# Painting robot arm for small finishing shops

**Who needs it, and why**
- A paint-line builder installs and services equipment for small furniture and metalware factories. Hand spraying there is uneven, and sprayers are hard to find.
- The product is a six-axis painting robot arm on its own floor stand, with an automatic air spray gun.

**Work and targets**
- 300 robots a year.
- 10 kg payload at the tool face, gun and bracket included. Reach is 1.5 m from the vertical axis to the wrist centre.
- Work hangs 0.4 to 1.4 m above the floor, up to 1.2 m from the vertical axis. Racks stand on several sides, so the arm turns through at least 300°.
- Painting passes run at 1 m/s and reverse within 0.3 s. The arm returns to a taught point within 0.5 mm.
- Two shifts a day. No axis may drop when power fails.
- The whole robot weighs at most 220 kg. Its feet fit a 450 × 600 mm pad of concrete, which may be drilled.

**Surroundings**
- Indoors, in paint mist, wiped down daily with wet cloths.
- Water-borne paint only; the area is not classed as explosive. The gun must be earthed.

**What it connects to**
- Tool face to ISO 9409-1-40-4-M6.
- The customer's separate control cabinet: 220 V three-phase, for 4.55 kW of motors.
- Three 6 mm hoses to the gun: paint, atomising air and trigger air.

**Service**
- Two fitters with a hoist. Any motor can be changed without taking the robot off its stand.

**Cost and maker**
- A middle-priced machine: cost matters, but not ahead of steady motion.
- The maker is a small machine builder. It can't make precision drives, and tooling must pay back at this volume.

# The design

**1. The stretched arm sets the joint loads**

I take 10 kg at the tool face with the arm straight out, and link masses estimated at 20 kg (lower arm), 17 (elbow), 10 (forearm) and 3 (wrist).

- Holding at the shoulder: (20×0.3 + 17×0.7 + 10×1.1 + 3×1.36 + 10×1.45) × 9.81 ≈ 466 N m.
- Reversing 1 m/s in 0.3 s adds 50 kg m² × 5 rad/s² = 250 N m there. Turning about the vertical axis takes 70 × 4.4 ≈ 310 N m.

| Axis | Needed, N m | Joint rated / peak | Motor rated × ratio, before losses |
|---|---|---|---|
| J1 turn | 310 | 380 / 1,100 | 4.8 × 99 = 475 |
| J2 shoulder | 466 held, 716 reversing | 412 / 1,029 | 4.8 × 121 = 581 |
| J3 elbow | 154 held, 260 reversing | 167 / 412 | 2.4 × 105 = 252 |
| J4 roll | 25 | 65 / 200 | 1.27 × 100 = 127 |
| J5 bend | 25 | 25 / 56 | 0.64 × 70 = 45 |
| J6 tool | 15 | 16 / 34 | 0.64 × 70 = 45 |

The wrist figures allow 10 kg centred 125 mm beyond the tool face, or 150 mm off the J6 axis. J2 passes its rated torque by 13% at full load and full reach. With only the gun it needs about 345 N m. That stays open: J2's mean torque over a shift at full load must be worked out before release, and if it passes 412 N m, J2 needs a larger reducer.

**2. Reach and height**

The shoulder stands 175 mm ahead of J1. The lower arm is 645 mm long, and the forearm 670 mm with a 155 mm rise. Reach is 175 + 645 + √(155² + 670²) = 1,508 mm. J3 stops 2° short of straight, which costs less than 1 mm.

Work at 0.4 to 1.4 m is centred on 0.9 m. A 395 mm stand puts the shoulder at 895 mm. An arm bolted to the floor would have its shoulder at 500 mm, far below the upper work.

**3. A stand that can't tip**

The stretched, loaded arm tips with about 600 N m about the centre. The weight rights it with only 190 × 9.81 × 0.19 ≈ 350 N m, so four M12 anchors are needed. Their grip, 62 mm from the pad's edge, must be worked out for the customer's concrete with J2's brake biting. The stand is welded from 60 × 41 and 41 × 41 mm steel tube, 3 mm thick. Its top plate is ground after welding, because it seats the base and closes the wiring room below.

**4. Keep the middle of J1 open**

A motor on the J1 axis would be simplest, but the cables would then have to wrap round the outside through 330°. I use a hollow cycloidal reducer and stand the motor 93 mm behind the axis. Gears of 23 and 70 teeth and the reducer's 32.54:1 give 99:1. A fixed steel tube with acetal liners carries the wires through the grease.

**5. One lower arm, with the elbow motor at the elbow**

A parallel link would let the J3 motor and reducer sit at the shoulder. They weigh 7.9 kg and cost 7.9 × 9.81 × 0.645 = 50 N m of the 466. The second link's own weight would take back part of that, and it needs more bearings. One hollow arm on the right side leaves the left side open, so the J2 and J3 motors draw out there.

**6. Wrist motors back in the forearm**

A J6 motor behind its reducer is 60 mm wide, and the J5 output stands only 30 mm from the middle, which leaves no room for a wall. The motor would have to sit ahead of that 52 mm output and move the tool face out by about 26 + 98 − 50 = 74 mm. The load would then ask 10 × 9.81 × 0.316 = 31 N m of J5's 25. Both 200 W motors therefore lie across the forearm. One belt drives J5. The other drives J6 through a shaft on the J5 axis and a pair of mitre gears. J5 motion turns J6 a little, and the controller corrects it.

J4 uses a hollow strain wave unit, so the wrist wires pass along its axis. Its motor sits above, on a belt. Each belt motor stands on a slotted plate of one pattern, which slides to set the tension.

**7. Castings where shape pays, plate and bar elsewhere**

- Turret, lower arm, elbow, forearm and wrist are sand-cast A356, with walls from 9 mm down to 5.5 mm. At 300 a year, patterns should pay back sooner than die-casting tools. Iron of the same shape would weigh about 2.7 times as much. The castings need draft, and 3 mm of stock on milled faces.
- The base doesn't move, so it is cast iron with 10 mm walls.
- The five cover shapes are moulded in 3 mm ABS. They draw straight from two-part tools.
- Cable brackets, plates and stops are laser-cut steel; the gun's bracket is aluminium. Shafts, sleeves and pulleys are turned.
- The J1 gears are case-hardened steel, to be hobbed and ground by a gear shop.
- Motors, reducers, bearings, belts, mitre gears, seals, sockets and gun are bought.

**8. Stops that hold the drives, but not yet a crash**

J1, J2 and J3 have steel stops with polyurethane pads, 1.5° past their travel. J1's peak torque puts 1,100 / 0.121 ≈ 9 kN on its stop (about 140 MPa in the tooth; S355 yields at 345). The J3 blocks and the front J2 block sit 12 mm deep in slots, so the slot walls take the blow and the screws only hold the blocks down. The rear J2 block lies flat, and its two M8 screws take 1,029 / 0.118 ≈ 9 kN, where about 35 kN would shear them if class 8.8. A loaded crash at full speed will still damage parts. At J1 that is ½ × 70 × 3.3² ≈ 380 J. Even at three times that 9 kN, a third of it spent on the motor's own push, this takes 380 J / 18 kN = 21 mm of travel, and the pad is only 12 mm thick. Before release the stops of J1 to J3 must be resized, and crash-tested, to halt it without breaking, with J1 still turning 300°. The model doesn't have this change yet: it still shows the present stops, with pads of 12 mm at J1 and 14 mm at J2 and J3. J4 to J6 have software limits only.

**9. Wires, hoses and paint mist**

- At J1, 340 mm of loose wire takes 165° of twist: 485° per metre. At J4, 438 mm takes 180°: 411° per metre. The J1 figure is close to the 500° per metre I allow the encoder cables; if their maker allows less, the loose length must grow.
- The two floor sockets differ in size, so they can't be swapped.
- Wires and gun hoses run inside the lower arm. The hose loop beside the forearm can hang 325 mm or more below its axis, so programs must keep it off wet work.
- An earth wire runs to the gun with the hoses.
- O-rings, lip seals and liquid gasket keep grease in and mist out.

**Putting it together**

1. Weld, grind and coat the stand; anchor it.
2. At the bench, press in the J1 dowel, screw on the centre gear and press on its bearing. Join turret, reducer, base and cable tube, then lower them onto the stand.
3. Fit the connector box and the J1 motor, then the J2 reducer and motor, then the lower arm.
4. Build the elbow with both its drives and mount it; add the forearm and thread the harness.
5. Slide the wrist body into the fork. Enter the J5 reducer from one side, the J6 reducer from the front and the bevel cartridge from the other side.
6. Plug in and fit the wrist motors, add their belts, grease and close the covers.
7. Add gun and hoses. Set each zero with a 6 mm gauge key across the joint's notches.

**Service**

- Each motor comes out behind one cover, with the robot standing.
- Two plug pairs under the elbow cover free the forearm wiring and let the J4 belt pass.
- The encoder battery is on a small side cover. It is changed with the controller on, or the turn counts are lost. The stop button must be pressed first, which cuts the motors' power and sets the brakes but must leave the encoders supplied; the cells come out with the cover, so nobody reaches in beside the motor wires.

**Check against the brief**

- Payload 10 kg: not fully met. It stays within peak torque, if it is centred within the limits given under the table. It may not be held continuously at full reach, where J2 is 13% over its rating.
- Reach 1.5 m: met, 1,508 mm for the bare arm. With gun and hoses on, the controller keeps out of the far ends of J3, J5 and J6. 1.5 m then needs J3 to come within 12° of straight, which isn't shown: its limit has to be worked out.
- Work from 0.4 to 1.4 m high, 1.2 m out: met, over 1.3 m at both heights.
- Turn of 300°: met, 330°.
- Passes at 1 m/s: met by J1, which gives 182°/s at rated motor speed; 115°/s is needed at 0.5 m from its axis. Reversing in 0.3 s fits the peak torques, at the wrist too: (9.81 + 6.7) / 9.81 = 1.7 times the held load is 42 N m at J5 and 25 at J6. Wrist speed where J5 nears straight, and motor heating, are to be tested.
- Return within 0.5 mm: to be tested. The encoders are on the motors, so belt and gear play isn't measured.
- Two shifts: to be tested, above all the twisted wires. The reducers' lives must be worked out first.
- No axis drops: met. Every motor has a brake; J2's holds 12 × 121 = 1,452 N m against 466, J3's 336 against 154, and each wrist axis's at least 105 against 25.
- Mass 220 kg: likely but not shown, estimated at 180 to 200 kg. The masses of all pieces, wires and grease must be added up.
- Feet on 450 × 600 mm: met, 382 × 522 mm. The connector box and its plugs overhang the feet by about 180 mm at the rear.
- Mist and wiping: to be tested. The arm isn't purged, so solvent paint is ruled out.
- Gun earthed: met, once its wire is joined to the paint pot's earth.
- Tool face, 220 V supply, 4.55 kW and three hoses: met (four M6 on a 40 mm circle; 2 × 1.5 + 0.75 + 0.4 + 2 × 0.2 kW, all 220 V; 6 mm hoses).
- Motor change on the stand: met, but the arm must be propped or slung first, because the brake comes out with the motor. Two fitters and a hoist can do it: the heaviest motor weighs 8 kg.
- Cost: not costed. Patterns and the five cover moulds must be priced against 300 robots a year to show that they pay back.

design.py (build123d, millimetres) builds the pieces and their assembly, and ends with product, the parts list, where each made piece names the folder of its shop programs. Its other words: bodies: what moves as one, the first standing still; joins: how the copies of a body hold; joints: a tree, each at 0 in the pose drawn; couples: gears, screws, belts and cables; order: each copy with the way it comes from, and how far; show: about six seconds of the product at work; stands: false if it is held, hung or bolted down; mounted: what a wall, door or bench holds; yearly: how many are made in a year; spec: the ratings, loads, sizes and flows of such a product; drives: what moves each axis; tools: tool points with their payload; unit: two parts of one bought reducer or screw; harnesses: wires and cables with their ends, holds and runs, cut to length. Part 1 of 4:

FILE: design.py
"""Six-axis painting robot, 1.5 m reach and 10 kg payload, on its stand, with spray gun."""
import math
from collections import namedtuple
from functools import cache

from build123d import *


X, Y, Z = Vector(1, 0, 0), Vector(0, 1, 0), Vector(0, 0, 1)

# ---------------------------------------------------------------- axes and pose
STAND_H = 395
SHOULDER_X, SHOULDER_Z = 175, 500
ARM_L, ELBOW_RISE, FOREARM_L, WRIST_L = 645, 155, 670, 117
POSE = {"J1": 10, "J2": -21, "J3": 30.5, "J4": 0, "J5": 64, "J6": 0}
TRAVEL = {"J1": (-165, 165), "J2": (-70, 95), "J3": (-75, 85), "J4": (-180, 180), "J5": (-115, 115), "J6": (-360, 360)}
OVERRUN = 1.5  # from the ends of the travel of J1, J2 and J3 to their buffers

# ---------------------------------------------------------------- shop practice
DRAFT = math.tan(math.radians(1.3))
STOCK = 3  # on cast faces that are machined
LEAD_IN = 0.5
FIT_LEAD, CORD_LEAD = (LEAD_IN, LEAD_IN), (0.9, 2.5)  # width and depth of a bore's chamfer; 20 degrees where an O-ring enters (ISO 3601-2)
ZERO_KEY = 6  # an axis stands at zero when a gauge key this wide enters the notches on both sides of its seam
SPIGOT_PLAY, PRESS, SLIP = 0.06, 0.02, 0.02  # off a spigot; off the seat of a bearing or seal; on the seat of a floating ring (H7)
PITCH = {3: 0.5, 4: 0.7, 5: 0.8, 6: 1, 8: 1.25, 10: 1.5, 12: 1.75, 14: 2, 16: 2}
CLEAR = {3: 3.4, 4: 4.5, 5: 5.5, 6: 6.6, 8: 9, 10: 11, 12: 14, 14: 15.5, 16: 18}
HEAD = {3: (5.5, 2.5), 4: (7, 3), 5: (8.5, 4), 6: (10, 5), 8: (13, 6), 10: (16, 8), 14: (21, 12), 16: (24, 14)}  # ISO 4762: head, key

# ---------------------------------------------------------------- stand
PLATE_X, PLATE_Y, PLATE_T = 370, 410, 18.6
TUBE_W, TUBE_H, TUBE_WALL, TUBE_R, VENT_D = 60.325, 41.275, 3, 5, 4  # the stock tube nearest to 60 x 40
LEG_X, LEG_Y, LOW_RAIL_Z = 159, 170, 138
FOOT_X, FOOT_Y, FOOT_T, FOOT_OUT, ANCHOR_OUT = 64, 126, 9.53, 28, 68
LEG_L = STAND_H - PLATE_T - FOOT_T
SIDE_RAIL_L, CROSS_RAIL_L = 2 * LEG_X - TUBE_H, 2 * LEG_Y - TUBE_W

# ---------------------------------------------------------------- bought drives
# A reducer seats on z = 0, its output toward +z. rear, body, out: (diameter, length); case, bolts: (thread, radius, angles).
# pin, port: the dowel hole and the grease way in its output face, as (diameter, radius, angles).
Reducer = namedtuple("Reducer", "d flange rear body out case bolts thread bore pin port", defaults=(None, None))
TWO_THREES = (-40, 0, 40, 140, 180, 220)
RV50C = Reducer(222, 20, (182, 26), (176, 34), (150, 40), (10, 102, tuple(22.5 + 45 * k for k in range(8))), (10, 60, tuple(range(0, 360, 40))), 18, 66, (8, 60, (180,)), (6, 44, (-100,)))
RV40E = Reducer(190, 22, (160, 13), (158, 56), (128, 63), (8, 87.5, tuple(22.5 * k for k in range(16))), (14, 42, TWO_THREES), 25, 40, (8, 42, (90,)), (8.5, 46, (-90,)))
RV20E = Reducer(145, 18, (124, 25), (122, 34), (98, 40), (6, 67.5, tuple(11.25 + 22.5 * k for k in range(16))), (10, 31, TWO_THREES), 18, 34, (8, 31, (90,)))
SW32 = Reducer(142, 12, (96, 30), (142, 12), (118, 16), (5, 65, tuple(range(15, 360, 30))), (6, 52, tuple(22.5 + 45 * k for k in range(8))), 12, 72, (6, 52, (0,)))
SW20 = Reducer(90, 7, (70, 8), (70, 23), (52, 27), (4, 40, tuple(22.5 + 45 * k for k in range(8))), (5, 16, tuple(22.5 + 45 * k for k in range(8))), 10, 44, (4, 22, (0,)))
SW17 = Reducer(79, 8, (48, 22), (62, 31), (46, 33), (4, 35.5, tuple(22.5 + 45 * k for k in range(8))), (4, 18.5, (76, 104, 166, 194, 256, 284)), 10, 26)
CENTRE_PIN = 12  # centres the wrist body on the J5 output
# A motor's flange is on z = 0, its shaft toward +z. plug: its power plug; sockets: mouth of the power and the encoder socket, and the way out.
Motor = namedtuple("Motor", "frame corner pilot circle screw flange body cap shaft key plug sockets")
M1500 = Motor(130, 166, (110, 6), 145, 8, 12, 150, (80, 185), (22, 55), 6, "Mega-Fit 2x3", ((50, -12, -168), (50, 12, -168), (1, 0, 0)))
M750 = Motor(80, 102, (70, 5), 90, 6, 8, 112, (66, 140), (19, 35), 6, "Mini-Fit 2x3", ((46, -10, -98), (46, 8, -98), (0, 0, 1)))
M400 = Motor(60, 80, (50, 3), 70, 5, 7, 95, (52, 118), (14, 30), 5, "Mini-Fit 2x3", ((7, -18, -106.5), (18, -7, -106.5), (1, -1, 0)))
M200 = Motor(60, 80, (50, 3), 70, 5, 7, 76, (52, 98), (14, 30), 5, "Micro-Fit 2x3", ((-7, 18, -87), (-18, 7, -87), (-1, 1, 0)))  # its mated plugs stay within its frame
ENCODER_PLUG = "Nano-Fit 2x4"  # another pitch than any power plug, so that they can't be swapped
PLUG_ROOM = {"Mega-Fit 2x3": (18.8, 13.4, 11.5), "Mini-Fit 2x3": (14.2, 10, 9.5), "Micro-Fit 2x3": (10.3, 7.3, 6.5), ENCODER_PLUG: (11.4, 6.9, 6.5)}
KEY_PROUD = {4: 1.5, 5: 2, 6: 2.5}  # DIN 6885; the hub's keyway is 0.3 deeper
CORD, CORD_GROOVE, CORD_STRETCH = 2, (2.7, 1.6), 0.02  # O-rings; groove width and depth; stretch on a spigot

# ---------------------------------------------------------------- base and connector box
BASE_H, BASE_FOOT_R, BASE_TOP_R, BASE_WALL, BASE_FLANGE = 200, 164, 139, 10, 20
BASE_EAR = [(170, 62, 60), (183, 112, 30), (183, 154, 12), (139, 199, 12), (92, 199, 30), (42, 175, 60)]
BASE_BOLT, BASE_DOWEL, BASE_JACK = (112, 172), (138, 154), (158, 132)
BASE_DECK, BASE_TROUGH, BASE_SEAT, SEAT_RING, TROUGH_R = 166, 172, 192, 100, (104, 133)
DRAIN = Plane((0, 0, 160), Z, X.rotate(Axis.Z, -RV50C.port[2][0])).offset(137.5)  # J1's grease leaves here, from under the reducer
EARTH_BAR_Y, EARTH_BAR_SCREW, EARTH_WAYS, EARTH_PITCH, BOND_AT = 54, 45, 10, 7.5, (73, 0)
GASKET_T, GASKET_GAP = 1, 0.85  # free and squeezed
BOX_W, BOX_H, BOX_L, BOX_WALL, BOX_R, FRAME_T, PANEL_T = 203.2, 152.4, 94, 5, 10, 4.76, 4.76
BOX_FACE = Plane((-174, 0, 104), -Y, -X)
BOX_SCREW, PANEL_SCREW, BOX_OPEN = (74, 50), (91, 66), (BOX_W - 32, BOX_H - 30, 8)
PANEL = BOX_FACE.offset(BOX_L + 2 * FRAME_T + GASKET_GAP)
HATCH_W, HATCH_OPEN, HATCH_SCREW, HATCH_T = 76, 54, 32, 1.9
Socket = namedtuple("Socket", "at half")  # half: from its middle to its fixing screws
ENCODER_SOCKET, MOTOR_SOCKET = Socket((-40, 4), 41.5), Socket((20, 4), 51.5)  # housings of size 10B and 16B
BOARD_W, BOARD_H, BOARD_T, BOARD_SCREW, STANDOFF_H = 50, 44, 1.6, (21, 18), 8

# ---------------------------------------------------------------- turret
GEAR_MODULE, GEAR_TEETH, PINION_TEETH, GEAR_W, PINION_W, PINION_L, BACKLASH = 2, 70, 23, 18, 22, 49, 0.08
GEAR_Z, GEAR_BORE, GEAR_SCREW_R = 271, 65, 39
J1_BEARING_FLOOR = 76.5  # above the reducer's seat; it sets the centre shaft's end play
J1_TUBE_D, J1_TUBE_BORE, J1_TUBE_L, J1_TUBE_FLANGE, J1_TUBE_SCREW_R = 48, 42, 162, (74, 5), 31
TURRET_BAR, CLEAT = (19, 432), 22  # cast across the turret, so that the harness is tied on the J1 axis, high above its tube
SKIRT_Z, SKIRT_R, DRUM_R, DRUM_BORE_R, TURRET_WALL, ARM_SWEEP = 202, 141, 105, 88, 9, 304
DRUM_DEPTH, DRUM_TAPER = 125, 2  # the drum's bore narrows inward, so that its wall thickens toward the risers
J1_SEAT = Plane((0, 0, BASE_SEAT + RV50C.out[1]), X, -Z)
J1_MOTOR = Plane((-GEAR_MODULE * (GEAR_TEETH + PINION_TEETH) / 2, 0, 325), X, Z)
DECK_Z = J1_MOTOR.origin.Z - 1
J2_SEAT = Plane((SHOULDER_X, -87, SHOULDER_Z), X, -Y)
LOBE_ANGLE, LOBE_AT, LOBE_R = 124, 112, 54  # the cap's lobe, below and behind the axis
J2_MOTOR = Plane((SHOULDER_X, -5, SHOULDER_Z), X.rotate(Axis.Y, LOBE_ANGLE), Y)
J2_CAP = J2_MOTOR.offset(DRUM_DEPTH)
HOOD_FACE = Plane((-72, 0, 428), X + Z, Z - X)
TURRET_GLAND = Plane((0, -121, 350), X, -Y)
J2_STOP = Plane((SHOULDER_X, -77, SHOULDER_Z), Y, X.rotate(Axis.Y, 34)).offset(107)
# z, rear, front, right, left, rear and front corner radius
TURRET_ROWS = [(266, -142, 132, -132, 132, 118, 126), (300, -178, 127, -122, 122, 62, 114), (335, -184, 128, -113, 118, 42, 100), (385, -184, 142, -99, 116, 32, 68),
               (435, -184, 172, -91, 115, 30, 36), (500, -184, 175, -90, 115, 30, 24), (584, -184, 175, -90, 115, 30, 24)]

# ---------------------------------------------------------------- lower arm
ARM_R, ARM_TOP_R, ARM_FLANK_R, ARM_WALL, ARM_EDGE = 104, 79, 1800, 9, (18, 26)
ARM_BOW = [(-185, -110), (-248, 250), (-171, 730)]  # y, z of the outer face
ARM_HOLLOW = [(-58, -110), (-64, -10), (-86, 50), (-101, 82), (-127, 160), (-139, 300), (-135, 450), (-124, 560), (-100, 640), (-88, 730)]
J3_SEAT = Plane((0, -117, 0), X, -Y)
SEAM = 2
ARM_FLOOR, ARM_TOP_FLOOR = 178, 172
ARM_MOUTH, ARM_TOP_MOUTH = [(0, 0, 80), (0, 72, 40)], [(0, ARM_L, 58), (0, ARM_L - 72, 37)]
ARM_BLANKS = [(124, 238), (516, 223)]  # pairs of blanked accessory holes: z, seat
ARM_PANEL, ARM_PANEL_DEPTH = [(0, 205, 20), (0, 465, 20)], 2.5  # the long recess in the outer face
ARM_BOSSES, ARM_BOSS_D, ARM_BOSS_FACE = [(-22, 158), (22, 158)], 24, 246
ZERO_LUG_W, ZERO_LUG_R = 22, 91  # on top of the elbow's hub, one on each side of the seam
HUB_WASHER_T = 5

# ---------------------------------------------------------------- elbow
ELBOW_R, ELBOW_BORE_R, ELBOW_WALL = 81, 64, 6
J3_MOTOR = Plane((0, -12, 0), Z, Y)
J3_CAP = J3_MOTOR.offset(130)
J4_SEAT = Plane((148, 0, ELBOW_RISE), Y, X)
J4_CENTRES, J5_CENTRES, J6_CENTRES = 63, 114.8, 179.9  # belts of 280, 350 and 480
MOTOR_PLATE_T, PLATE_SLOTS = 6.35, [(x, y) for x in (3, 24) for y in (-38, 38)]
J4_LEDGE = Plane((86.6, 0, ELBOW_RISE + J4_CENTRES), -Z, -X)
LID_FACE = Plane((-51, 0, ELBOW_RISE + 38), X + Z, Z - X)
LID_L, LID_W, LID_R = 106, 100, 52  # half sizes
ELBOW_GLAND = Plane((28, -99, ELBOW_RISE + 20), X, -Y)
HOSE_PAD = Plane((92, 0, ELBOW_RISE + 107), X, Z)
J3_STOP = Plane((103, -99, 40), Y, X)
J3_REAR_STOP = Plane((-103, -99, 24), Y, -X)
# top x, z and bottom x, z above the forearm's axis, half width, bottom and top corner radius
HEAD_ROWS = [(156, 68, 156, -68, 68, 64, 64), (128, 89, 126, -84, 77, 62, 62), (98, 102, 78, -116, 86, 52, 54), (68, 107, 8, -122, 93, 48, 53),
             (44, 109, -62, -94, 97, 48, 52), (24, 109, -122, -37, 98, 51, 51)]

# ---------------------------------------------------------------- forearm and wrist
FOREARM_WALL, ROOT_R, ROOT_SEAT, FORK_R, FORK_GAP, FORK_X, CHEEK, LEDGE = 5.5, 67, 174, 58, 43, 594, 78, 57
# x, half width, half height, corner radius
FOREARM_ROWS = [(168, 63, 63, 60), (200, 51, 50, 45), (240, 43, 41, 30), (300, 41, 38, 24), (370, 42, 39, 24), (402, 48, 42, 22), (424, 68, 46, 16),
                (446, 82, 50, 10), (485, 83, 55, 7), (545, 83, 58, 7), (640, 83, 58, 7), (735, 83, 58, 7)]
OVAL = [(FOREARM_L, 0, 56), (545, 16, 40), (472, 19, 32), (472, -19, 32), (545, -16, 40)]
OVAL_SCREWS = [(FOREARM_L + 51, 0), *((x, s * z) for x, z in ((636, 50.5), (540, 50), (452, 36)) for s in (1, -1))]
J5_MOTOR = Plane((FOREARM_L - J5_CENTRES, -LEDGE, 0), X, -Y)
J6_MOTOR = Plane((FOREARM_L - J6_CENTRES, LEDGE, 0), X, Y)
WRIST_HALF, WRIST_R, WRIST_WAIST_R, NOSE_R, WRIST_BORE = 41, 49, 44, 41, 44
J6_SEAT = Plane((72, 0, 0), Z, X)
BELT_PITCH, BELT_W, BELT_BACK, PITCH_LINE, GROOVE = 5, 9, 1.7, 0.57, (3.4, 2.2)  # HTD 5M
MOTOR_TEETH, WRIST_TEETH, J4_TEETH, PULLEY_OUT, J4_PULLEY_SCREW_R = 20, 28, 40, 7, 23
BELT_OUT, WRIST_PULLEY_Y = 17.5, 65.5
MITRE_MODULE, MITRE_TEETH, MITRE_BACK = 1.5, 20, 28
CARTRIDGE_SCREW_R, CARTRIDGE_TOP, SPACER_L, SMALL_BEARING_Y = 26, 60, 8, (37.5, 51.5)
SEAL_TOP, SLEEVE_D, SLEEVE_FLANGE, NOSE_BEARING_X = 63.5, 38, 46, (29, 43)
FLANGE_D, FLANGE_RECESS, FLANGE_CIRCLE, FLANGE_PIN = 50, 25, 40, 6  # ISO 9409-1-40-4-M6

# ---------------------------------------------------------------- covers, brackets, gun
COVER_WALL = 3
BRACKET_W, BRACKET_T, BRACKET_FOOT, BRACKET_H, BRACKET_HOLES = 50, 3.04, 23, 26, [(-14, 16), (14, 16)]
GUN_ARM, GUN_ARM_W, GUN_ARM_T = (-58, 130), 48, 12
EXTENSION, EXTENSION_W, EXTENSION_T, EXTENSION_SCREWS = (62, 254), 30, 9.53, (88, 116)
POST_AT, POST_W, POST_H, POST_T, PIVOT_H, GUN_TILT = 234, 36, 39, 12, 22, 19
CONDUIT_D, HOSE_CONDUIT_D, HOSES_D = 28, 21, 12.5
STOP_ENDS, STOP_W, STOP_T, STOP_NOSE_W, STOP_SINK = (-32, 30), 24, 19.05, 16, 7
STOP_LEDGE, STOP_SLOT_DEPTH, STOP_PLAY = (-9.5, 31, 25), 12, 0.3  # ledge: its ends and half width
PAD_L, PAD_W, PAD_T = 20, 19, 14
PAD_FACE = STOP_NOSE_W / 2 + PAD_T
STRIKER_R, STRIKER_BAR, STRIKER_TOOTH, STRIKER_SCREW, STRIKER_SINK = 122, (64, 16), (18, 28), 21, 8.5
J1_BUFFER, J1_BUFFER_SINK = (21, 12, 31), 4

# ---------------------------------------------------------------- frames of the links
BASE = Pos(0, 0, STAND_H)
TURRET = BASE * Rot(0, 0, POSE["J1"])
ARM = TURRET * Pos(SHOULDER_X, 0, SHOULDER_Z) * Rot(0, POSE["J2"], 0)
ELBOW = ARM * Pos(0, 0, ARM_L) * Rot(0, POSE["J3"], 0)
FOREARM = ELBOW * Pos(0, 0, ELBOW_RISE) * Rot(POSE["J4"], 0, 0)
WRIST = FOREARM * Pos(FOREARM_L, 0, 0) * Rot(0, POSE["J5"], 0)
TOOL = WRIST * Rot(POSE["J6"], 0, 0) * Plane((WRIST_L, 0, 0), Z, X).location
RIGHT, LEFT, UNDER = Plane.XZ, Plane((0, 0, 0), X, Y), Plane((0, 0, 0), X, -Z)
FLIP = Rot(180, 0, 0)


# ================================================================ sketches and features
def polar(r, angles):
    return [(r * math.cos(math.radians(a)), r * math.sin(math.radians(a))) for a in angles]


def corners(x, y, at=(0, 0)):
    return [(at[0] + i * x, at[1] + j * y) for i, j in ((1, 1), (-1, 1), (-1, -1), (1, -1))]


def seen(place, points):
    return [tuple((place * Pos(*p)).position)[:2] for p in points]


def motor_holes(motor):
    return polar(motor.circle / 2, range(45, 360, 90))


def chain(bends):
    """A face bounded by corners [point] and arcs [start, middle, end], with straight lines between them."""
    edges = []
    for bend, following in zip(bends, bends[1:] + bends[:1]):
        if len(bend) == 3:
            edges.append(Edge.make_three_point_arc(*bend))
        if (bend[-1] - following[0]).length > 1e-6:
            edges.append(Edge.make_line(bend[-1], following[0]))
    return Face(Wire(edges))


def rounded(points):
    """A polygon, anticlockwise; a third number rounds that corner."""
    bends = []
    for before, point, after in zip(points[-1:] + points[:-1], points, points[1:] + points[:1]):
        p = Vector(*point[:2])
        if len(point) == 2:
            bends.append([p])
            continue
        a, b = (Vector(*before[:2]) - p).normalized(), (Vector(*after[:2]) - p).normalized()
        half, r = math.acos(a.dot(b)) / 2, point[2]
        bends.append([p + a * (r / math.tan(half)), p + (a + b).normalized() * (r / math.sin(half) - r), p + b * (r / math.tan(half))])
    return chain(bends)


def oblong(x0, x1, y0, y1, r):
    return rounded([(x0, y0, r), (x1, y0, r), (x1, y1, r), (x0, y1, r)])


def wrap(circles, grow=0):
    """The outline of a band drawn anticlockwise round circles (x, y, r)."""
    ways = [math.atan2(b[1] - a[1], b[0] - a[0]) - math.acos((a[2] - b[2]) / math.dist(a[:2], b[:2])) for a, b in zip(circles, circles[1:] + circles[:1])]
    bends = []
    for (x, y, r), come, go in zip(circles, ways[-1:] + ways[:-1], ways):
        turn = (go - come) % math.tau
        bends.append([Vector(x + (r + grow) * math.cos(t), y + (r + grow) * math.sin(t)) for t in (come, come + turn / 2, come + turn)])
    return chain(bends)


def cast_section(x0, x1, y0, y1, r0, r1):
    """A rounded section that is parted at y = 0, with draft on its sides x0 and x1."""
    return rounded([(x0, 0), (x0 - y0 * DRAFT, y0, r0), (x1 + y0 * DRAFT, y0, r1), (x1, 0), (x1 - y1 * DRAFT, y1, r1), (x0 + y1 * DRAFT, y1, r0)])


def faired(rows, count):
    """Rows at even steps, on curves through the given ones that never overshoot."""
    steps = [math.dist(a[:3], b[:3]) for a, b in zip(rows, rows[1:])]
    rates = [[(v - u) / h for u, v in zip(a, b)] for a, b, h in zip(rows, rows[1:], steps)]
    slopes = [rates[0], *([2 * p * q / (p + q) if p * q > 0 else 0 for p, q in zip(a, b)] for a, b in zip(rates, rates[1:])), rates[-1]]
    for i in range(count):
        s, k = i * sum(steps) / (count - 1), 0
        while k < len(steps) - 1 and s > steps[k]:
            s, k = s - steps[k], k + 1
        t, h = s / steps[k], steps[k]
        yield [(1 + 2 * t) * (1 - t) ** 2 * a + t * (1 - t) ** 2 * h * p + t * t * (3 - 2 * t) * b + t * t * (t - 1) * h * q
               for a, b, p, q in zip(rows[k], rows[k + 1], slopes[k], slopes[k + 1])]


def lay(sketch, plane, z=0):
    return plane.offset(z).location * sketch


def prism(sketch, z0, z1, plane=Plane.XY, mode=Mode.ADD):
    extrude(lay(sketch, plane, z0), z1 - z0, dir=plane.z_dir, mode=mode)


def turned(profile, plane=Plane.XY, mode=Mode.ADD):
    """Revolves a half section (radius, z) about the plane's normal."""
    revolve(lay(lay(rounded(profile), Plane.XZ), plane), Axis(plane.origin, plane.z_dir), mode=mode)


def disc(d, z0, z1, plane=Plane.XY, mode=Mode.ADD, at=((0, 0),)):
    with BuildSketch() as circles:
        with Locations(*at):
            Circle(d / 2)
    prism(circles.sketch, z0, z1, plane, mode)


def drum(r, y0, y1, plane):
    """A cast barrel along the pull, widest at the parting."""
    turned([(0, y0), (r + y0 * DRAFT, y0), (r, 0), (r - y1 * DRAFT, y1), (0, y1)], plane)


def trim(origin, normal, pull, length=900):
    """Takes off what lies beyond a face that stands along the pull, leaving draft to both sides of the parting."""
    wedge = rounded([(-300, -300 * DRAFT), (0, 0), (300, -300 * DRAFT), (300, 400), (-300, 400)])
    prism(wedge, -length / 2, length / 2, Plane(origin, pull, pull.cross(normal)), Mode.SUBTRACT)


# Machined features. Heights are along the normal of the side's plane, which points to the spindle.
Seat = namedtuple("Seat", "name d top floor hole fit island at lead", defaults=(0, False, 0, ((0, 0),), FIT_LEAD))  # a round face or bore; hole: what is open before; lead: a fit's chamfer
Lead = namedtuple("Lead", "name d top at lead", defaults=(((0, 0),), FIT_LEAD))  # the chamfer of a bore that is made from the other side
Bore = namedtuple("Bore", "name d top floor at")  # finishes a bore that was roughed from the other side, in line with this side's
Pocket = namedtuple("Pocket", "name outline top floor radius")  # radius: its least inside corner
Rim = namedtuple("Rim", "name outline top floor")  # a narrow joint face along an outline
Holes = namedtuple("Holes", "name at d top depth kind", defaults=("through",))  # kind: through, blind, tap, tap through, ream, ream blind, ream through


def hole_profile(holes):
    r, depth = holes.d / 2, holes.depth
    if "through" in holes.kind:
        return [(0, -depth), (r, -depth), (r, 0), (0, 0)]
    if "blind" in holes.kind:
        return [(0, -depth - 0.6 * r), (r, -depth), (r, 0), (0, 0)]
    core, deeper = ((holes.d - PITCH[holes.d]) / 2, 2.5 * PITCH[holes.d]) if holes.kind == "tap" else (r - 0.1, 1)
    return [(0, -depth - deeper - 0.6 * core), (core, -depth - deeper), (core, -depth), (r, -depth), (r, 0), (0, 0)]


def machine(sides):
    """Cuts the features of each side, {name: (plane, features)}, from the part in hand."""
    for plane, features in sides.values():
        for f in features:
            if isinstance(f, (Pocket, Rim)):
                prism(f.outline if isinstance(f, Pocket) else Face(f.outline.outer_wire().offset_2d(20)), f.floor, f.top, plane, Mode.SUBTRACT)
                continue
            if isinstance(f, Seat):
                r, inner = f.d / 2, f.island / 2
                mouth = [(r, f.top - f.lead[1]), (r + f.lead[0], f.top)] if f.fit and f.lead else [(r, f.top)]
                profile = [(inner, f.floor), (r, f.floor), *mouth, (inner, f.top)]
            elif isinstance(f, Lead):
                wide, deep = f.lead
                profile = [(0, f.top - 2 * deep), (f.d / 2 - wide, f.top - 2 * deep), (f.d / 2 + wide, f.top), (0, f.top)]
            elif isinstance(f, Bore):
                profile = [(0, f.floor), (f.d / 2, f.floor), (f.d / 2, f.top), (0, f.top)]
            else:
                profile = [(r, f.top + z) for r, z in hole_profile(f)]
            cutter = Solid.revolve(lay(rounded(profile), Plane.XZ), 360, Axis.Z)
            with Locations(*[plane.location * Pos(*p) for p in f.at]):
                add(cutter, mode=Mode.SUBTRACT)


def case_holes(reducer):
    return polar(*reducer.case[1:])


def output_holes(reducer):
    return polar(*reducer.bolts[1:])


def pin_slot(reducer, top, place=Location()):
    """Takes the dowel that clocks a link on its reducer. It points at the axis, so that the spigot alone centres the link."""
    d, r, (angle,) = reducer.pin
    half = (d + SPIGOT_PLAY) / 2
    return Pocket("dowel slot", place * Rot(0, 0, angle) * wrap([(r - 0.5, 0, half), (r + 0.5, 0, half)]), top, top - d - 0.5, half)


def zero_notch(x0, x1, top, floor, place=Location()):
    r = ZERO_KEY / 2 - 0.05
    return Pocket("zero notch", place * oblong(x0, x1, -ZERO_KEY / 2, ZERO_KEY / 2, r), top, floor, r)


def ring_part(radii, limits, corner, mode):
    """What lies of a ring within or outside a polygon, with its corners rounded."""
    with BuildSketch() as ring:
        Circle(radii[1])
        Circle(radii[0], mode=Mode.SUBTRACT)
        add(rounded(limits), mode=mode)
        fillet([v for edge in ring.edges().filter_by(GeomType.LINE) for v in edge.vertices()], corner)
    return ring.face()


GLAND_HOLES, BUFFER_HOLES, SADDLE_HOLES = corners(19, 19), [(0, 0), (20, 0)], [(-21, 0), (21, 0)]
J1_TUBE_HOLES, GEAR_HOLES = polar(J1_TUBE_SCREW_R, (0, 120, 240)), polar(GEAR_SCREW_R, range(0, 360, 60))
J4_PULLEY_HOLES, CARTRIDGE_HOLES = polar(J4_PULLEY_SCREW_R, range(0, 360, 90)), polar(CARTRIDGE_SCREW_R, range(30, 360, 60))
STOP_THREADS = Holes("stop screws", BUFFER_HOLES, 8, 0, 15, "tap")
STOP_SLOT = Pocket("stop slot", oblong(-24, 44, -(STOP_W + STOP_PLAY) / 2, (STOP_W + STOP_PLAY) / 2, 10), STOP_SLOT_DEPTH + 2, 0, 10)
STRIKER_HOLES = [(STRIKER_R, -STRIKER_SCREW), (STRIKER_R, STRIKER_SCREW)]
EARTH_BAR_HOLES = [(-EARTH_BAR_SCREW, EARTH_BAR_Y), (EARTH_BAR_SCREW, EARTH_BAR_Y)]
BASE_DOWELS = corners(*BASE_DOWEL)[::2]
J1_STOPS = [Rot(0, 0, s * (TRAVEL["J1"][1] + OVERRUN)) * Pos(STRIKER_R - 1, s * (STRIKER_TOOTH[0] + J1_BUFFER[1]) / 2) for s in (1, -1)]
HOOD_SCREWS = [(u, v) for u in (-108, 0, 124) for v in (-80.5, 80.5)]
J2_CAP_SHAPE = [(0, 0, 102), (LOBE_AT, 0, LOBE_R)]
J2_CAP_SCREWS = [*polar(96, (72, 144, 216, 288)), (LOBE_AT + LOBE_R - 6, 0)]
J3_CAP_SCREWS = polar(72, range(45, 360, 90))
LID_SCREWS = [(7 - LID_L, 0), (LID_L - 7, -24), (LID_L - 7, 24), *corners(48, LID_W - 6.5)]


def motor_recess(motor, hole):
    """Takes the O-ring that lies round a motor's pilot and is squeezed by its flange."""
    return Seat("O-ring recess", motor.pilot[0] + 2 * CORD_GROOVE[0], 0, -CORD_GROOVE[1], hole)


def gland_side(plane):
    return plane, [Seat("fitting face", 88, STOCK + 1, 0), Seat("cable hole", 30, 0, -32), Holes("fitting screws", GLAND_HOLES, 4, 0, 8, "tap")]


# ================================================================ base
def base_outline(grow):
    quarter = [(x + grow, y + grow, r) for x, y, r in BASE_EAR]
    half = quarter + [(-x, y, r) for x, y, r in reversed(quarter)]
    return rounded(half + [(-x, -y, r) for x, y, r in half])


@cache
def base_skin():
    top, back, ear = BASE_H + STOCK, BOX_FACE.origin.X - 2, BASE_FLANGE + 1.5
    with BuildPart() as skin:
        loft([lay(base_outline(0), Plane.XY, -STOCK), lay(base_outline(-0.7), Plane.XY, ear)])
        turned([(0, 0), (BASE_FOOT_R + 4.5, 0), (BASE_FOOT_R + 4.5, ear - 1), (BASE_FOOT_R - 1, ear + 3, 6), (BASE_TOP_R + 1, 160, 80), (BASE_TOP_R, top),
                (130, top), (128.5, BASE_TROUGH + STOCK, 3), (108.5, BASE_TROUGH + STOCK, 3), (107, top - 4), (0, top - 4)])
        loft([lay(oblong(-135, -100, -half, half, 3), Plane.XY, z) for z, half in ((BASE_TROUGH, 25), (top - 4, 23.5))])  # the abutment of the J1 buffers
        loft([lay(oblong(back - lean, -60, -104 - lean, 104 + lean, 5), Plane.XY, z) for z, lean in ((-STOCK, 4), (183, 0))])
    return skin.part


@cache
def base_core():
    foot, roof = BASE_FOOT_R - BASE_WALL, BASE_DECK - STOCK
    with BuildPart() as core:
        turned([(0, -35), (foot - 6, -35), (foot - 3, -STOCK), (foot - 3, 36, 30), (BASE_TOP_R + 1 - BASE_WALL, roof - 4, 14), (98, roof - 4), (90, roof), (21, roof), (19, 225), (0, 225)])
        rib = Plane((0, 0, 0), DRAIN.z_dir, Z)  # round the drain's passage
        loft([lay(wrap([(45, 0, 10), (150, 0, 17)], lean), rib, z) for z, lean in ((DRAIN.origin.Z - 13, 0), (roof + 1, 0.6))], mode=Mode.SUBTRACT)
        prism(oblong(-62, 62, -56, 44, 16), -70, 8, BOX_FACE)
    return core.part


def stop_trough():
    """The way of the J1 striker; it ends at the abutment between the two buffers."""
    ends = [p for place, s in zip(J1_STOPS, (1, -1)) for p in seen(place, [(-30 * s, 4 * s), (30 * s, 4 * s)])]
    return ring_part(TROUGH_R, ends, 10, Mode.SUBTRACT)


def buffer_outline(play):
    x, y = (J1_BUFFER[0] + play) / 2, (J1_BUFFER[1] + play) / 2
    return oblong(-x, x, -y, y, 4.2)


def base_dowel_slot():
    """Under the second dowel hole. It points at the first, so that the two need not match the stand's distance."""
    (x, y), half = BASE_DOWEL, (10 + SPIGOT_PLAY) / 2
    place = Pos(-x, y) * Rot(0, 0, math.degrees(math.atan2(y, -x)))
    return Pocket("dowel slot", place * wrap([(-0.5, 0, half), (0.5, 0, half)]), 0, -16.5, half)


def base_sides():
    rim, trough, (port, port_r, _) = BASE_H - BASE_SEAT, BASE_TROUGH - BASE_SEAT, RV50C.port
    return {
        "foot": (UNDER, [
            Seat("mounting face", 500, STOCK, 0, 290),
            Seat("cable tube seat", J1_TUBE_FLANGE[0] + 2, 20 - BASE_DECK, -BASE_DECK, 36),
            Seat("screw seats", 18, STOCK - BASE_DECK, -BASE_DECK, at=output_holes(RV50C)),
            Lead("cable tube bore", J1_TUBE_D, -BASE_DECK, lead=CORD_LEAD),
            Holes("cable tube screws", J1_TUBE_HOLES, 5, -BASE_DECK, 10, "tap"),
            Holes("mounting bolts", corners(*BASE_BOLT), CLEAR[16], 0, 22),
            base_dowel_slot(),
            Holes("dowels", corners(*BASE_DOWEL), 10, 0, 22, "ream through")]),
        "top": (Plane.XY.offset(BASE_SEAT), [
            Seat("rim", 290, rim + STOCK, rim, 250),
            Seat("boss", 180, rim, 4, 36),
            Pocket("stop trough", stop_trough(), rim, trough, 10),
            *(Pocket("buffer seat", place * buffer_outline(0.1), rim, trough - J1_BUFFER_SINK, 4.2) for place in J1_STOPS),
            zero_notch(128, 145, rim, 0),
            Seat("reducer seat", RV50C.out[0], 4, 0, 36, True),
            Seat("O-ring groove", SEAT_RING + CORD + CORD_GROOVE[0], 0, -CORD_GROOVE[1], island=SEAT_RING + CORD - CORD_GROOVE[0]),
            Seat("cable tube bore", J1_TUBE_D, 0, BASE_DECK - BASE_SEAT - 1, 36, True),
            Holes("reducer screws", output_holes(RV50C), CLEAR[10], 0, BASE_SEAT - BASE_DECK),
            pin_slot(RV50C, 0, FLIP),
            Holes("grease way", seen(FLIP, polar(*RV50C.port[1:])), port, 0, BASE_SEAT - DRAIN.origin.Z, "blind"),
            Seat("bolt seats", 32, BASE_FLANGE - BASE_SEAT + 2, BASE_FLANGE - BASE_SEAT, 18, at=corners(*BASE_BOLT))]),
        "rear": (BOX_FACE, [
            Pocket("box face", oblong(-145, 145, -81, 115, 35), 7, 0, 35),
            Holes("box screws", corners(*BOX_SCREW), 6, 0, 14, "tap"),
            Holes("earth bar screws", EARTH_BAR_HOLES, 5, 0, 10, "tap")]),
        "drain": (DRAIN, [
            Seat("drain seat", 22, 7, 0),
            Holes("drain way", [(0, 0)], 12, 0, math.hypot(DRAIN.origin.X, DRAIN.origin.Y) - port_r - 2, "blind"),
            Holes("drain", [(0, 0)], 14, 0, 16, "tap")]),
        "ears": (UNDER, [Holes("jacking holes", corners(*BASE_JACK), 16, 0, 22, "tap through")])}


@cache
def make_base():
    with BuildPart() as base:
        add(base_skin())
        add(base_core(), mode=Mode.SUBTRACT)
        machine(base_sides())
    return base.part


# ================================================================ turret
def turret_body(wall):
    with BuildPart() as body:
        loft([lay(cast_section(x0 + wall, x1 - wall, y0 + 1.4 * wall, y1 - wall, r0 - wall, r1 - 1.3 * wall), Plane.XY, z)
              for z, x0, x1, y0, y1, r0, r1 in faired(TURRET_ROWS, 14)])
        trim(HOOD_FACE.offset(-wall - 2 if wall else 5).origin, HOOD_FACE.z_dir, Y)
        trim((50, 0, 552 - wall), Z.rotate(Axis.Y, -24), Y)
    return body.part


def stop_ledge(plane, depth):
    """The cast ledge that a stop block is let into; its length lies along the pull."""
    across, (x0, x1, half) = Plane(plane.origin, plane.y_dir, plane.x_dir), STOP_LEDGE
    loft([lay(oblong(-half - lean, half + lean, -depth, STOP_SLOT_DEPTH + lean, 5), across, x) for x, lean in ((x0, 0), (x1, (x1 - x0) * DRAFT))])


def cleat(bar, along):
    """Two horns on a cast tie bar, each for a tie round the wires that pass it."""
    turned([(0, -CLEAT), (4.5, -CLEAT, 2), (4.5, CLEAT, 2), (0, CLEAT)], Plane((bar[0], 0, bar[1]), Y, along), Mode.SUBTRACT)


def gland_boss(plane, depth):
    loft([lay(oblong(-w, w, -w, w, 9), plane, z) for z, w in ((-depth, 30), (STOCK, 27))])


@cache
def turret_skin():
    middle = J2_MOTOR.offset(-J2_MOTOR.origin.Y)
    with BuildPart() as skin:
        add(turret_body(0))
        turned([(0, SKIRT_Z - 8), (SKIRT_R, SKIRT_Z - 8), (SKIRT_R, 240), (SKIRT_R - 3, 244), (SKIRT_R - 3, 262), (0, 262)])
        turned([(0, 250), (143, 250), (151, 258, 4), (151, 270, 5), (116, 286), (0, 286)], Plane((-10, 0, 0)))  # bead over the gear room
        prism(cast_section(-40, 38, -11, 11, 5, 5), 120, 148, Plane((0, 0, 240), -Z, X))  # boss of the grease inlet
        trim((0, 0, SKIRT_Z - 5.5), -Z, Y)
        drum(DRUM_R, J2_SEAT.origin.Y - STOCK - 1, J2_CAP.origin.Y + STOCK, middle)
        loft([lay(wrap(J2_CAP_SHAPE, grow), middle, y) for y, grow in ((0, 2.4), (J2_CAP.origin.Y + STOCK, -0.4))])
        loft([lay(wrap(J2_CAP_SHAPE, 2.4), middle), lay(wrap([(0, 0, 96), (LOBE_AT, 0, 20)]), middle, -70)])
        gland_boss(TURRET_GLAND, 30)
        stop_ledge(J2_STOP, 16)
    return skin.part


@cache
def turret_core():
    with BuildPart() as core:
        add(turret_body(TURRET_WALL))
        split(bisect_by=Plane.XY.offset(DECK_Z))
        disc(124, -3, STOCK, J1_MOTOR, Mode.SUBTRACT)  # ring and bosses under the motor
        disc(25, -3, STOCK, J1_MOTOR, Mode.SUBTRACT, motor_holes(M1500))
        disc(2 * DRUM_R - 6, -100, STOCK, J2_MOTOR, Mode.SUBTRACT)
        disc(ARM_SWEEP + 2 * TURRET_WALL, -TURRET_WALL, 40, J2_SEAT, Mode.SUBTRACT)  # a full wall behind the face that the arm sweeps
        prism(wrap([(*at, 11) for at in seen(REAR_STOP, BUFFER_HOLES)]), -24, 0, J2_SEAT, Mode.SUBTRACT)  # boss of the rear stop's screws
        disc(12, -130, 130, RIGHT, Mode.SUBTRACT, [TURRET_BAR])
        cleat(TURRET_BAR, Z)
        prism(cast_section(-129, 128, -70, 70, 16, 16), -14, 45, HOOD_FACE)
        trim(HOOD_FACE.offset(40).origin, HOOD_FACE.z_dir, Y)
        loft([lay(wrap(J2_CAP_SHAPE, DRUM_BORE_R - 102 + lean), J2_MOTOR, z) for z, lean in ((STOCK, -DRUM_TAPER), (DRUM_DEPTH + STOCK, 0), (165, -1))], ruled=True)
        turned([(0, -95), (50, -95), (50, -64), (62, -64, 6), (76, -20), (74, 40), (0, 40)], J2_SEAT)
        turned([(0, -100), (22, -100), (22, -63), (106, -63, 12), (124, -30, 7), (87, -30), (87, STOCK), (110, STOCK, 3), (110, 65), (0, 72)], J1_SEAT)
        turned([(0, -40), (0, -63), (122, -63, 7), (104, -40, 12)], Plane(J1_SEAT.location * Pos(-34, 0)))
        disc(60, -67, 6, J1_MOTOR)
    return core.part


# Grease plugs as (places, seat) on their sides. A gear room is filled with its top vent open, then flushed through the reducer to the drain on its output side.
J1_INLET, J2_INLET = ([(0, 269)], 146), ([(42, 0)], -8)
J1_VENT, J2_VENT = (seen(J2_MOTOR.location.inverse(), [(0, 0, 289)]), 124), ([(230, -40)], -24)
# The rear stop of J2 lies flat on the reducer's plane and is struck end on; the arm's lug is symmetric.
LUG_ANGLE = J2_STOP.z_dir.get_angle(Z) - TRAVEL["J2"][1] - OVERRUN
REAR_STOP = Rot(0, 0, OVERRUN - TRAVEL["J2"][0] + LUG_ANGLE) * Pos(PAD_FACE - PAD_T - STOP_ENDS[1], 118)


def grease_port(name, at, seat, d, stock, depth):
    return [Seat(name + " seat", d, seat + stock, seat, at=at), Holes(name + " way", at, 8.5, seat, depth), Holes(name, at, 10, seat, 12, "tap")]


def turret_sides():
    skirt = J1_SEAT.origin.Z - SKIRT_Z
    front, half, deep = STRIKER_R + (STOP_T + STOP_PLAY) / 2, (STRIKER_BAR[0] + STOP_PLAY) / 2, skirt - STRIKER_BAR[1]
    return {
        "arm side": (J2_SEAT, [
            Seat("reducer face", ARM_SWEEP, 24, 0, 140),
            Seat("reducer bore", RV40E.rear[0], 0, -RV40E.rear[1] - 2, 146, True, lead=CORD_LEAD),
            Seat("motor bore", M1500.pilot[0], -62, -83, 96, True, lead=None),
            Holes("reducer screws", case_holes(RV40E), 8, 0, 16, "tap"),
            zero_notch(95, 110, 0, -10),
            STOP_THREADS._replace(at=seen(REAR_STOP, BUFFER_HOLES))]),
        "cap side": (J2_MOTOR, [
            Rim("cap face", wrap(J2_CAP_SHAPE), DRUM_DEPTH + STOCK, DRUM_DEPTH),
            Seat("motor seat", M1500.corner + 4, STOCK + 1, 0, 96),
            motor_recess(M1500, 96),
            Lead("motor bore", M1500.pilot[0], -CORD_GROOVE[1]),
            Holes("motor screws", motor_holes(M1500), 8, 0, 16, "tap"),
            Holes("cap screws", J2_CAP_SCREWS, 4, DRUM_DEPTH, 10, "tap"),
            *grease_port("J1 vent", *J1_VENT, 20, 16, 24)]),
        "underside": (J1_SEAT, [
            Seat("skirt", 310, skirt + 6, skirt, 210),
            Seat("reducer face", RV50C.d + 6, skirt, 0, 168),
            Seat("reducer bore", RV50C.rear[0], 0, -31, 168, True, lead=CORD_LEAD),
            Seat("bearing face", 96, -62, -66, 40),
            Seat("bearing seat", 78 + SLIP, -66, -J1_BEARING_FLOOR, 40, True),  # the outer ring slides in, and floats
            Seat("bearing relief", 72, -J1_BEARING_FLOOR, -80, 40),
            Seat("seal seat", 62 - PRESS, -80, -88, 40, True),
            Seat("tube hole", 52, -88, -97, 40),
            Holes("reducer screws", case_holes(RV50C), 10, 0, 18, "tap"),
            Seat("corner reliefs", 6, skirt, deep, at=[(front - 1.5, s * (half - 1.5)) for s in (1, -1)]),
            Pocket("striker seat", oblong(100, front, -half, half, 4.2), skirt, deep, 4.2),
            Holes("striker screws", STRIKER_HOLES, 8, deep, 20, "tap"),
            zero_notch(136, 154, skirt, skirt - 8)]),
        "hood face": (HOOD_FACE, [
            Pocket("hood face", oblong(-195, 215, -150, 150, 35), 6, 0, 35),
            Holes("hood screws", HOOD_SCREWS, 4, 0, 9, "tap"),
            *grease_port("J2 vent", *J2_VENT, 20, 10, 38)]),
        "top": (J1_MOTOR, [
            Pocket("motor well", oblong(-68, -20, -68, 68, 14), 24, 0, 14),
            Seat("motor seat", 128, STOCK + 1, 0, 56),
            Seat("motor bosses", 29, STOCK + 1, 0, at=motor_holes(M1500)),
            motor_recess(M1500, 56),
            Seat("motor bore", M1500.pilot[0], -CORD_GROOVE[1], -8, 56, True),
            Holes("motor screws", motor_holes(M1500), 8, 0, 16, "tap")]),
        "front": (Plane.YZ, grease_port("J1 inlet", *J1_INLET, 25, 3, 34)),
        "fitting": gland_side(TURRET_GLAND),
        "stop": (J2_STOP, [STOP_SLOT, STOP_THREADS, *grease_port("J2 inlet", *J2_INLET, 20, 8, 38)])}


@cache
def make_turret():
    with BuildPart() as turret:
        add(turret_skin())
        add(turret_core(), mode=Mode.SUBTRACT)
        machine(turret_sides())
    return turret.part


# ================================================================ lower arm
def arm_outline(wall):
    """Two hubs, and hollow flanks that touch both."""
    low, high = ARM_FLANK_R + ARM_R, ARM_FLANK_R + ARM_TOP_R
    z = (low ** 2 - high ** 2 + ARM_L ** 2) / (2 * ARM_L)
    centre, top = Vector(math.sqrt(low ** 2 - z ** 2), z), Vector(0, ARM_L)
    flank = [centre.normalized() * (ARM_R - wall), centre - X * (ARM_FLANK_R + wall), top + (centre - top).normalized() * (ARM_TOP_R - wall)]
    other = [Vector(-p.X, p.Y) for p in reversed(flank)]
    return chain([flank, [flank[2], top + Y * (ARM_TOP_R - wall), other[0]], other, [other[2], Y * (wall - ARM_R), flank[0]]])


def arm_bow(inset):
    with BuildSketch() as bow:
        with BuildLine():
            outer = ThreePointArc(*[(y + inset, z) for y, z in ARM_BOW])
            inner = Spline(*[(y - inset, z) for y, z in ARM_HOLLOW])
            Line(outer @ 0, inner @ 0)
            Line(outer @ 1, inner @ 1)
        make_face()
    return bow.sketch


def arm_body(wall):
    with BuildPart() as body:
        loft([lay(arm_bow(wall + crown), Plane.YZ, x) for x, crown in ((-110, 11), (0, 0), (110, 11))])
        prism(arm_outline(wall), 40, 280, RIGHT, Mode.INTERSECT)
        outer = body.faces().sort_by(Axis.Y)[0]
        fillet(outer.edges(), ARM_EDGE[0] - wall)
        inner = body.faces().filter_by(GeomType.BSPLINE).sort_by(SortBy.AREA)[-2:].sort_by(Axis.Y)[-1]
        fillet(inner.edges(), ARM_EDGE[1] - wall)
    return body.part


ARM_FACE, ARM_TOP_FACE = J2_SEAT.origin.Y - SEAM, J3_SEAT.origin.Y - SEAM
ARM_LUGS = [(108, 44, ARM_FACE + 4, 22), (ARM_L - 109, 34, -110.5, 16)]  # stop lugs: height, half width, face, half length
ARM_TOP = Plane((0, 0, ARM_L), X, Y)


@cache
def arm_skin():
    with BuildPart() as skin:
        add(arm_body(0))
        disc(2 * ARM_R - 2, -140, -70, LEFT)
        disc(2 * ARM_TOP_R - 2, -148, -100, ARM_TOP)
        for z, half, y, length in ARM_LUGS:
            loft([lay(rounded([(-140, z - length - 14 + lean), (y - lean, z - length + lean, 4), (y - lean, z + length - lean, 4), (-140, z + length + 40 - lean)]), Plane.YZ, x)
                  for x, lean in ((-half, 2), (0, 0), (half, 2))], ruled=True)
        loft([lay(oblong(lean - 132, -110, ARM_L + 70, ARM_L + ZERO_LUG_R - lean, 3), Plane.YZ, x) for x, lean in ((-ZERO_LUG_W / 2, 0.4), (0, 0), (ZERO_LUG_W / 2, 0.4))], ruled=True)
        disc(ARM_BOSS_D, ARM_BOSS_FACE - 9, ARM_BOSS_FACE, RIGHT, at=ARM_BOSSES)
        trim((0, ARM_FACE + 5, 0), Y, X, 500)
        trim((0, ARM_TOP_FACE + 4.5, ARM_L + 5), Y, X, 180)
    return skin.part


def arm_panel():
    """The side core that leaves the long recess."""
    with BuildPart() as panel:
        prism(wrap(ARM_PANEL), 215, 285, RIGHT)
        prism(arm_bow(ARM_PANEL_DEPTH), -50, 50, Plane.YZ, Mode.SUBTRACT)
    return panel.part


@cache
def arm_core():
    with BuildPart() as core:
        add(arm_body(ARM_WALL))
        prism(oblong(-120, 120, 70, ARM_L - 62, 5), 40, 280, RIGHT, Mode.INTERSECT)
        disc(2 * ARM_R + 4, -ARM_FLOOR - STOCK, 0, LEFT, Mode.SUBTRACT)
        disc(2 * ARM_TOP_R + 4, -ARM_TOP_FLOOR - STOCK, 0, ARM_TOP, Mode.SUBTRACT)
        disc(290, -120, 0, LEFT, Mode.SUBTRACT)  # full walls under the ways of the stop blocks
        disc(290, -142, 0, ARM_TOP, Mode.SUBTRACT)
        add(arm_panel())
        prism(wrap(ARM_MOUTH), ARM_FLOOR + STOCK, 285, RIGHT)
        prism(wrap(ARM_TOP_MOUTH), ARM_TOP_FLOOR + STOCK, 285, RIGHT)
        trim((0, -280, ARM_L / 2), -Y, X)
        turned([(0, -143), (79, -143), (79, -118), (93, -118), (93, -40), (0, -34)], LEFT)
        turned([(0, -150), (60, -150), (60, -141), (70, -141), (70, -75), (0, -70)], ARM_TOP)
    return core.part


ARM_BRACKETS = [Pos(0, 82, ARM_FLOOR) * Rot(0, 0, 180), Pos(0, ARM_L - 68, ARM_TOP_FLOOR)]  # on the right side's plane
ARM_EARTH = (0, 93)

def stop_way(stop, axis, turn, side, radii):
    """The way of a stop block into the arm's lug. It ends in a face that lies flat on the block's pad.
    axis: the joint's, in the stop's link; turn: of that link against the arm at the touch; side: the way from the lug to the block."""
    angle = math.degrees(math.atan2(-stop.z_dir.Z, stop.z_dir.X)) + turn
    face = (stop.origin - axis).dot(Y.cross(stop.z_dir)) - side * PAD_FACE
    way = ring_part(radii, corners(100, abs(85 * side - face) / 2, (100, (85 * side + face) / 2)), 4.2, Mode.INTERSECT)
    return Pocket("stop way", Rot(0, 0, angle) * way, stop.origin.Y - 7, stop.origin.Y + STOP_ENDS[0] - SEAM, 4.2)


def stop_ways():
    (_, forward), (up, down) = TRAVEL["J2"], TRAVEL["J3"]
    shoulder = stop_way(J2_STOP, J2_SEAT.origin, -forward - OVERRUN, 1, (ARM_R + 0.2, 136))
    elbow = [stop_way(stop, J3_SEAT.origin, turn, side, (97, 136)) for stop, turn, side in ((J3_STOP, down + OVERRUN, -1), (J3_REAR_STOP, up - OVERRUN, 1))]
    return [shoulder, shoulder._replace(outline=Rot(0, 180, 0) * shoulder.outline), *(f._replace(outline=Pos(0, -ARM_L) * f.outline) for f in elbow)]


def arm_sides():
    low, high, top = J2_SEAT.origin.Y - RV40E.out[1], J3_SEAT.origin.Y - RV20E.out[1], [(0, -ARM_L)]
    blanks = [f for z, seat in ARM_BLANKS for f in (Seat("accessory seats", 12, seat + 8, seat, at=[(-24, z), (24, z)]),
                                                   Holes("accessory holes", [(-24, z), (24, z)], 5, seat, 12, "tap through"))]
    return {
        "joint side": (LEFT, [
            Seat("J2 hub face", 280, ARM_FACE + 6, ARM_FACE, 180),
            Seat("J2 screw room", 194, ARM_FACE, -121, 150),
            Seat("J2 case room", 166, -121, low + 4),
            Seat("J2 output seat", RV40E.out[0], low + 4, low, fit=True),
            Holes("J2 output screws", output_holes(RV40E), CLEAR[14], low, ARM_FLOOR + STOCK + low),
            Seat("J3 hub face", 186, ARM_TOP_FACE + 10, ARM_TOP_FACE, 134, at=top),
            Seat("J3 screw room", 148, ARM_TOP_FACE, -144, 114, at=top),
            Seat("J3 case room", 128, -144, high + 4, at=top),
            Seat("J3 output seat", RV20E.out[0], high + 4, high, fit=True, at=top),
            Holes("J3 output screws", seen(Pos(*top[0]), output_holes(RV20E)), CLEAR[10], high, ARM_TOP_FLOOR + STOCK + high),
            pin_slot(RV40E, low, FLIP), pin_slot(RV20E, high, Pos(*top[0]) * FLIP), *stop_ways(),
            zero_notch(92, 110, ARM_FACE, ARM_FACE - 10),
            zero_notch(81, 98, ARM_TOP_FACE, ARM_TOP_FACE - 14, Pos(*top[0]) * Rot(0, 0, -90))]),
        "outer side": (RIGHT, [
            Pocket("J2 screw seat", wrap(ARM_MOUTH, -1.5), ARM_FLOOR + STOCK + 1, ARM_FLOOR, 12),
            Pocket("J3 screw seat", wrap(ARM_TOP_MOUTH, -1.5), ARM_TOP_FLOOR + STOCK + 1, ARM_TOP_FLOOR, 12),
            Holes("earth screw", [ARM_EARTH], 5, ARM_FLOOR, 10, "tap"),
            Holes("J2 drain", polar(*RV40E.port[1:]), 10, ARM_FLOOR, ARM_FLOOR + low, "tap through"),
            *(Holes("bracket screws", seen(place, BRACKET_HOLES), 5, place.position.Z, 11, "tap") for place in ARM_BRACKETS), *blanks])}


@cache
def make_lower_arm():
    with BuildPart() as arm:
        add(arm_skin())
        add(arm_core(), mode=Mode.SUBTRACT)
        machine(arm_sides())
    return arm.part


# ================================================================ elbow housing
ELBOW_BAR, ELBOW_REAR_BAR = (22, 128), (-36, 143)  # cast across the head, to tie the wires to


def head_body(wall):
    sections = []
    for x1, z1, x0, z0, half, r0, r1 in HEAD_ROWS:
        low, high = Vector(x0, 0, ELBOW_RISE + z0), Vector(x1, 0, ELBOW_RISE + z1)
        plane = Plane(low, high - low, (high - low).cross(Y))
        sections.append(lay(cast_section(1.2 * wall, (high - low).length - wall, wall - half, half - wall, r0 - wall, r1 - wall), plane))
    with BuildPart() as head:
        loft(sections)
    return head.part


@cache
def elbow_skin():
    with BuildPart() as skin:
        add(head_body(0))
        prism(cast_section(-LID_L, LID_L, -LID_W, LID_W, LID_R, LID_R), -9, 8, LID_FACE)
        trim(LID_FACE.offset(4.5).origin, LID_FACE.z_dir, Y)
        trim(J4_SEAT.offset(4).origin, X, Y)
        drum(ELBOW_R, J3_SEAT.origin.Y - STOCK, J3_CAP.origin.Y + STOCK, LEFT)
        loft([lay(oblong(-31 + lean, 31 - lean, -34, STOCK - lean, 4), Plane(HOSE_PAD.origin, X, -Y), y) for y, lean in ((-22, 0.7), (0, 0), (22, 0.7))], ruled=True)
        gland_boss(ELBOW_GLAND, 20)
        stop_ledge(J3_STOP, 66)
        stop_ledge(J3_REAR_STOP, 50)
        loft([lay(oblong(-ZERO_LUG_W / 2 - lean, ZERO_LUG_W / 2 + lean, 70, ZERO_LUG_R + lean, 3), J3_SEAT, z) for z, lean in ((-40, 1), (STOCK, 0))])
    return skin.part


@cache
def elbow_core():
    with BuildPart() as core:
        add(head_body(ELBOW_WALL))
        split(bisect_by=J4_SEAT.offset(-15), keep=Keep.BOTTOM)
        split(bisect_by=LID_FACE.offset(-13), keep=Keep.BOTTOM)
        for y0, y1 in ((31, 100), (-100, -31)):  # ledges for the motor plate
            prism(oblong(-5, 32, y0, y1, 4), -60, STOCK, J4_LEDGE, Mode.SUBTRACT)
        prism(oblong(-28, 28, -28, 28, 8), -15, 5, ELBOW_GLAND, Mode.SUBTRACT)
        disc(10, -100, 100, RIGHT, Mode.SUBTRACT, [ELBOW_BAR, ELBOW_REAR_BAR])
        cleat(ELBOW_REAR_BAR, X)
        disc(2 * ELBOW_R - 20, -120, STOCK, J3_MOTOR, Mode.SUBTRACT)
        prism(cast_section(12 - LID_L, LID_L - 12, 12 - LID_W, LID_W - 12, LID_R - 12, LID_R - 12), -16, 45, LID_FACE)
        trim(LID_FACE.offset(40).origin, LID_FACE.z_dir, Y)
        turned([(0, STOCK), (ELBOW_BORE_R + 8, STOCK, 5), (ELBOW_BORE_R + 7, 104), (ELBOW_BORE_R + 1, 116), (ELBOW_BORE_R - 1, 170), (0, 170)], J3_MOTOR)
        turned([(0, -112), (31, -112), (31, -83), (60, -83, 8), (64, -34), (58, -26), (56, 40), (0, 40)], J3_SEAT)
        turned([(0, -20), (44, -20), (44, 40), (0, 44)], J4_SEAT)
    return core.part


J3_PLUGS = [(19, 46), (51, 24)], -30  # on the rear stop's plane; turned up to fill, down to drain


def elbow_sides():
    plugs, seat = J3_PLUGS
    return {
        "arm side": (J3_SEAT, [
            Seat("reducer face", 188, STOCK, 0, 108),
            zero_notch(81, 98, 0, -12, Rot(0, 0, 90)),
            Seat("reducer bore", RV20E.rear[0], 0, -RV20E.rear[1] - 2, 110, True, lead=CORD_LEAD),
            Seat("motor bore", M750.pilot[0], -81, -106, 58, True, lead=None),
            Holes("reducer screws", case_holes(RV20E), 6, 0, 15, "tap")]),
        "cap side": (J3_MOTOR, [
            Seat("cap face", 170, 130 + STOCK, 130, 120),
            Seat("motor seat", M750.corner + 4, STOCK + 1, 0, 58),
            motor_recess(M750, 58),
            Lead("motor bore", M750.pilot[0], -CORD_GROOVE[1]),
            Holes("motor screws", motor_holes(M750), 6, 0, 14.5, "tap"),
            Holes("cap screws", J3_CAP_SCREWS, 4, 130, 10, "tap")]),
        "front": (J4_SEAT, [
            Seat("reducer face", 180, 5, 0, 84),
            zero_notch(72, 92, 0, -12, Rot(0, 0, 90)),
            Seat("reducer bore", SW32.rear[0], 0, -SW32.rear[1] - 2, 80, True),
            Holes("reducer screws", case_holes(SW32), 5, 0, 11, "tap")]),
        "stop": (J3_STOP, [STOP_SLOT, STOP_THREADS]),
        "cover face": (LID_FACE, [
            Rim("cover face", oblong(-LID_L, LID_L, -LID_W, LID_W, LID_R), 5, 0),
            Holes("cover screws", LID_SCREWS, 4, 0, 9, "tap")]),
        "rear": (J4_LEDGE, [
            Pocket("plate seat", oblong(-16, 43, -48, 48, 10), STOCK + 1, 0, 10),
            Holes("plate screws", PLATE_SLOTS, 4, 0, 10, "tap")]),
        "rear stop": (J3_REAR_STOP, [
            STOP_SLOT, STOP_THREADS,
            Seat("plug seats", 20, seat + 9, seat, at=plugs), Holes("plugs", plugs, 10, seat, 17, "tap through")]),
        "top": (HOSE_PAD, [
            Pocket("clamp pad", oblong(-30, 44, -34, 34, 10), STOCK + 4, 0, 10),
            Holes("clamp screws", SADDLE_HOLES, 5, 0, 18, "tap through")]),
        "fitting": gland_side(ELBOW_GLAND)}


@cache
def make_elbow_housing():
    with BuildPart() as elbow:
        add(elbow_skin())
        add(elbow_core(), mode=Mode.SUBTRACT)
        machine(elbow_sides())
    return elbow.part


# ================================================================ forearm
ALONG = Plane((0, 0, 0), -Z, X)
ROOT = Plane((J4_SEAT.origin.X + SW32.out[1], 0, 0), Y, -X)
TIE_BAR = (385, 11)  # cast across the neck for the wrist wires


def forearm_body(wall):
    rows = FOREARM_ROWS if not wall else [(x + 5 * (400 < x < 450), min(w - wall - 8 * (x < 210), 49), h - wall - 8 * (x < 210), max(r - wall - 8 * (x < 210), 6)) for x, w, h, r in FOREARM_ROWS]
    with BuildPart() as body:
        loft([lay(cast_section(-h, h, -w, w, r, r), ALONG, x) for x, w, h, r in faired(rows, 36)])
    return body.part
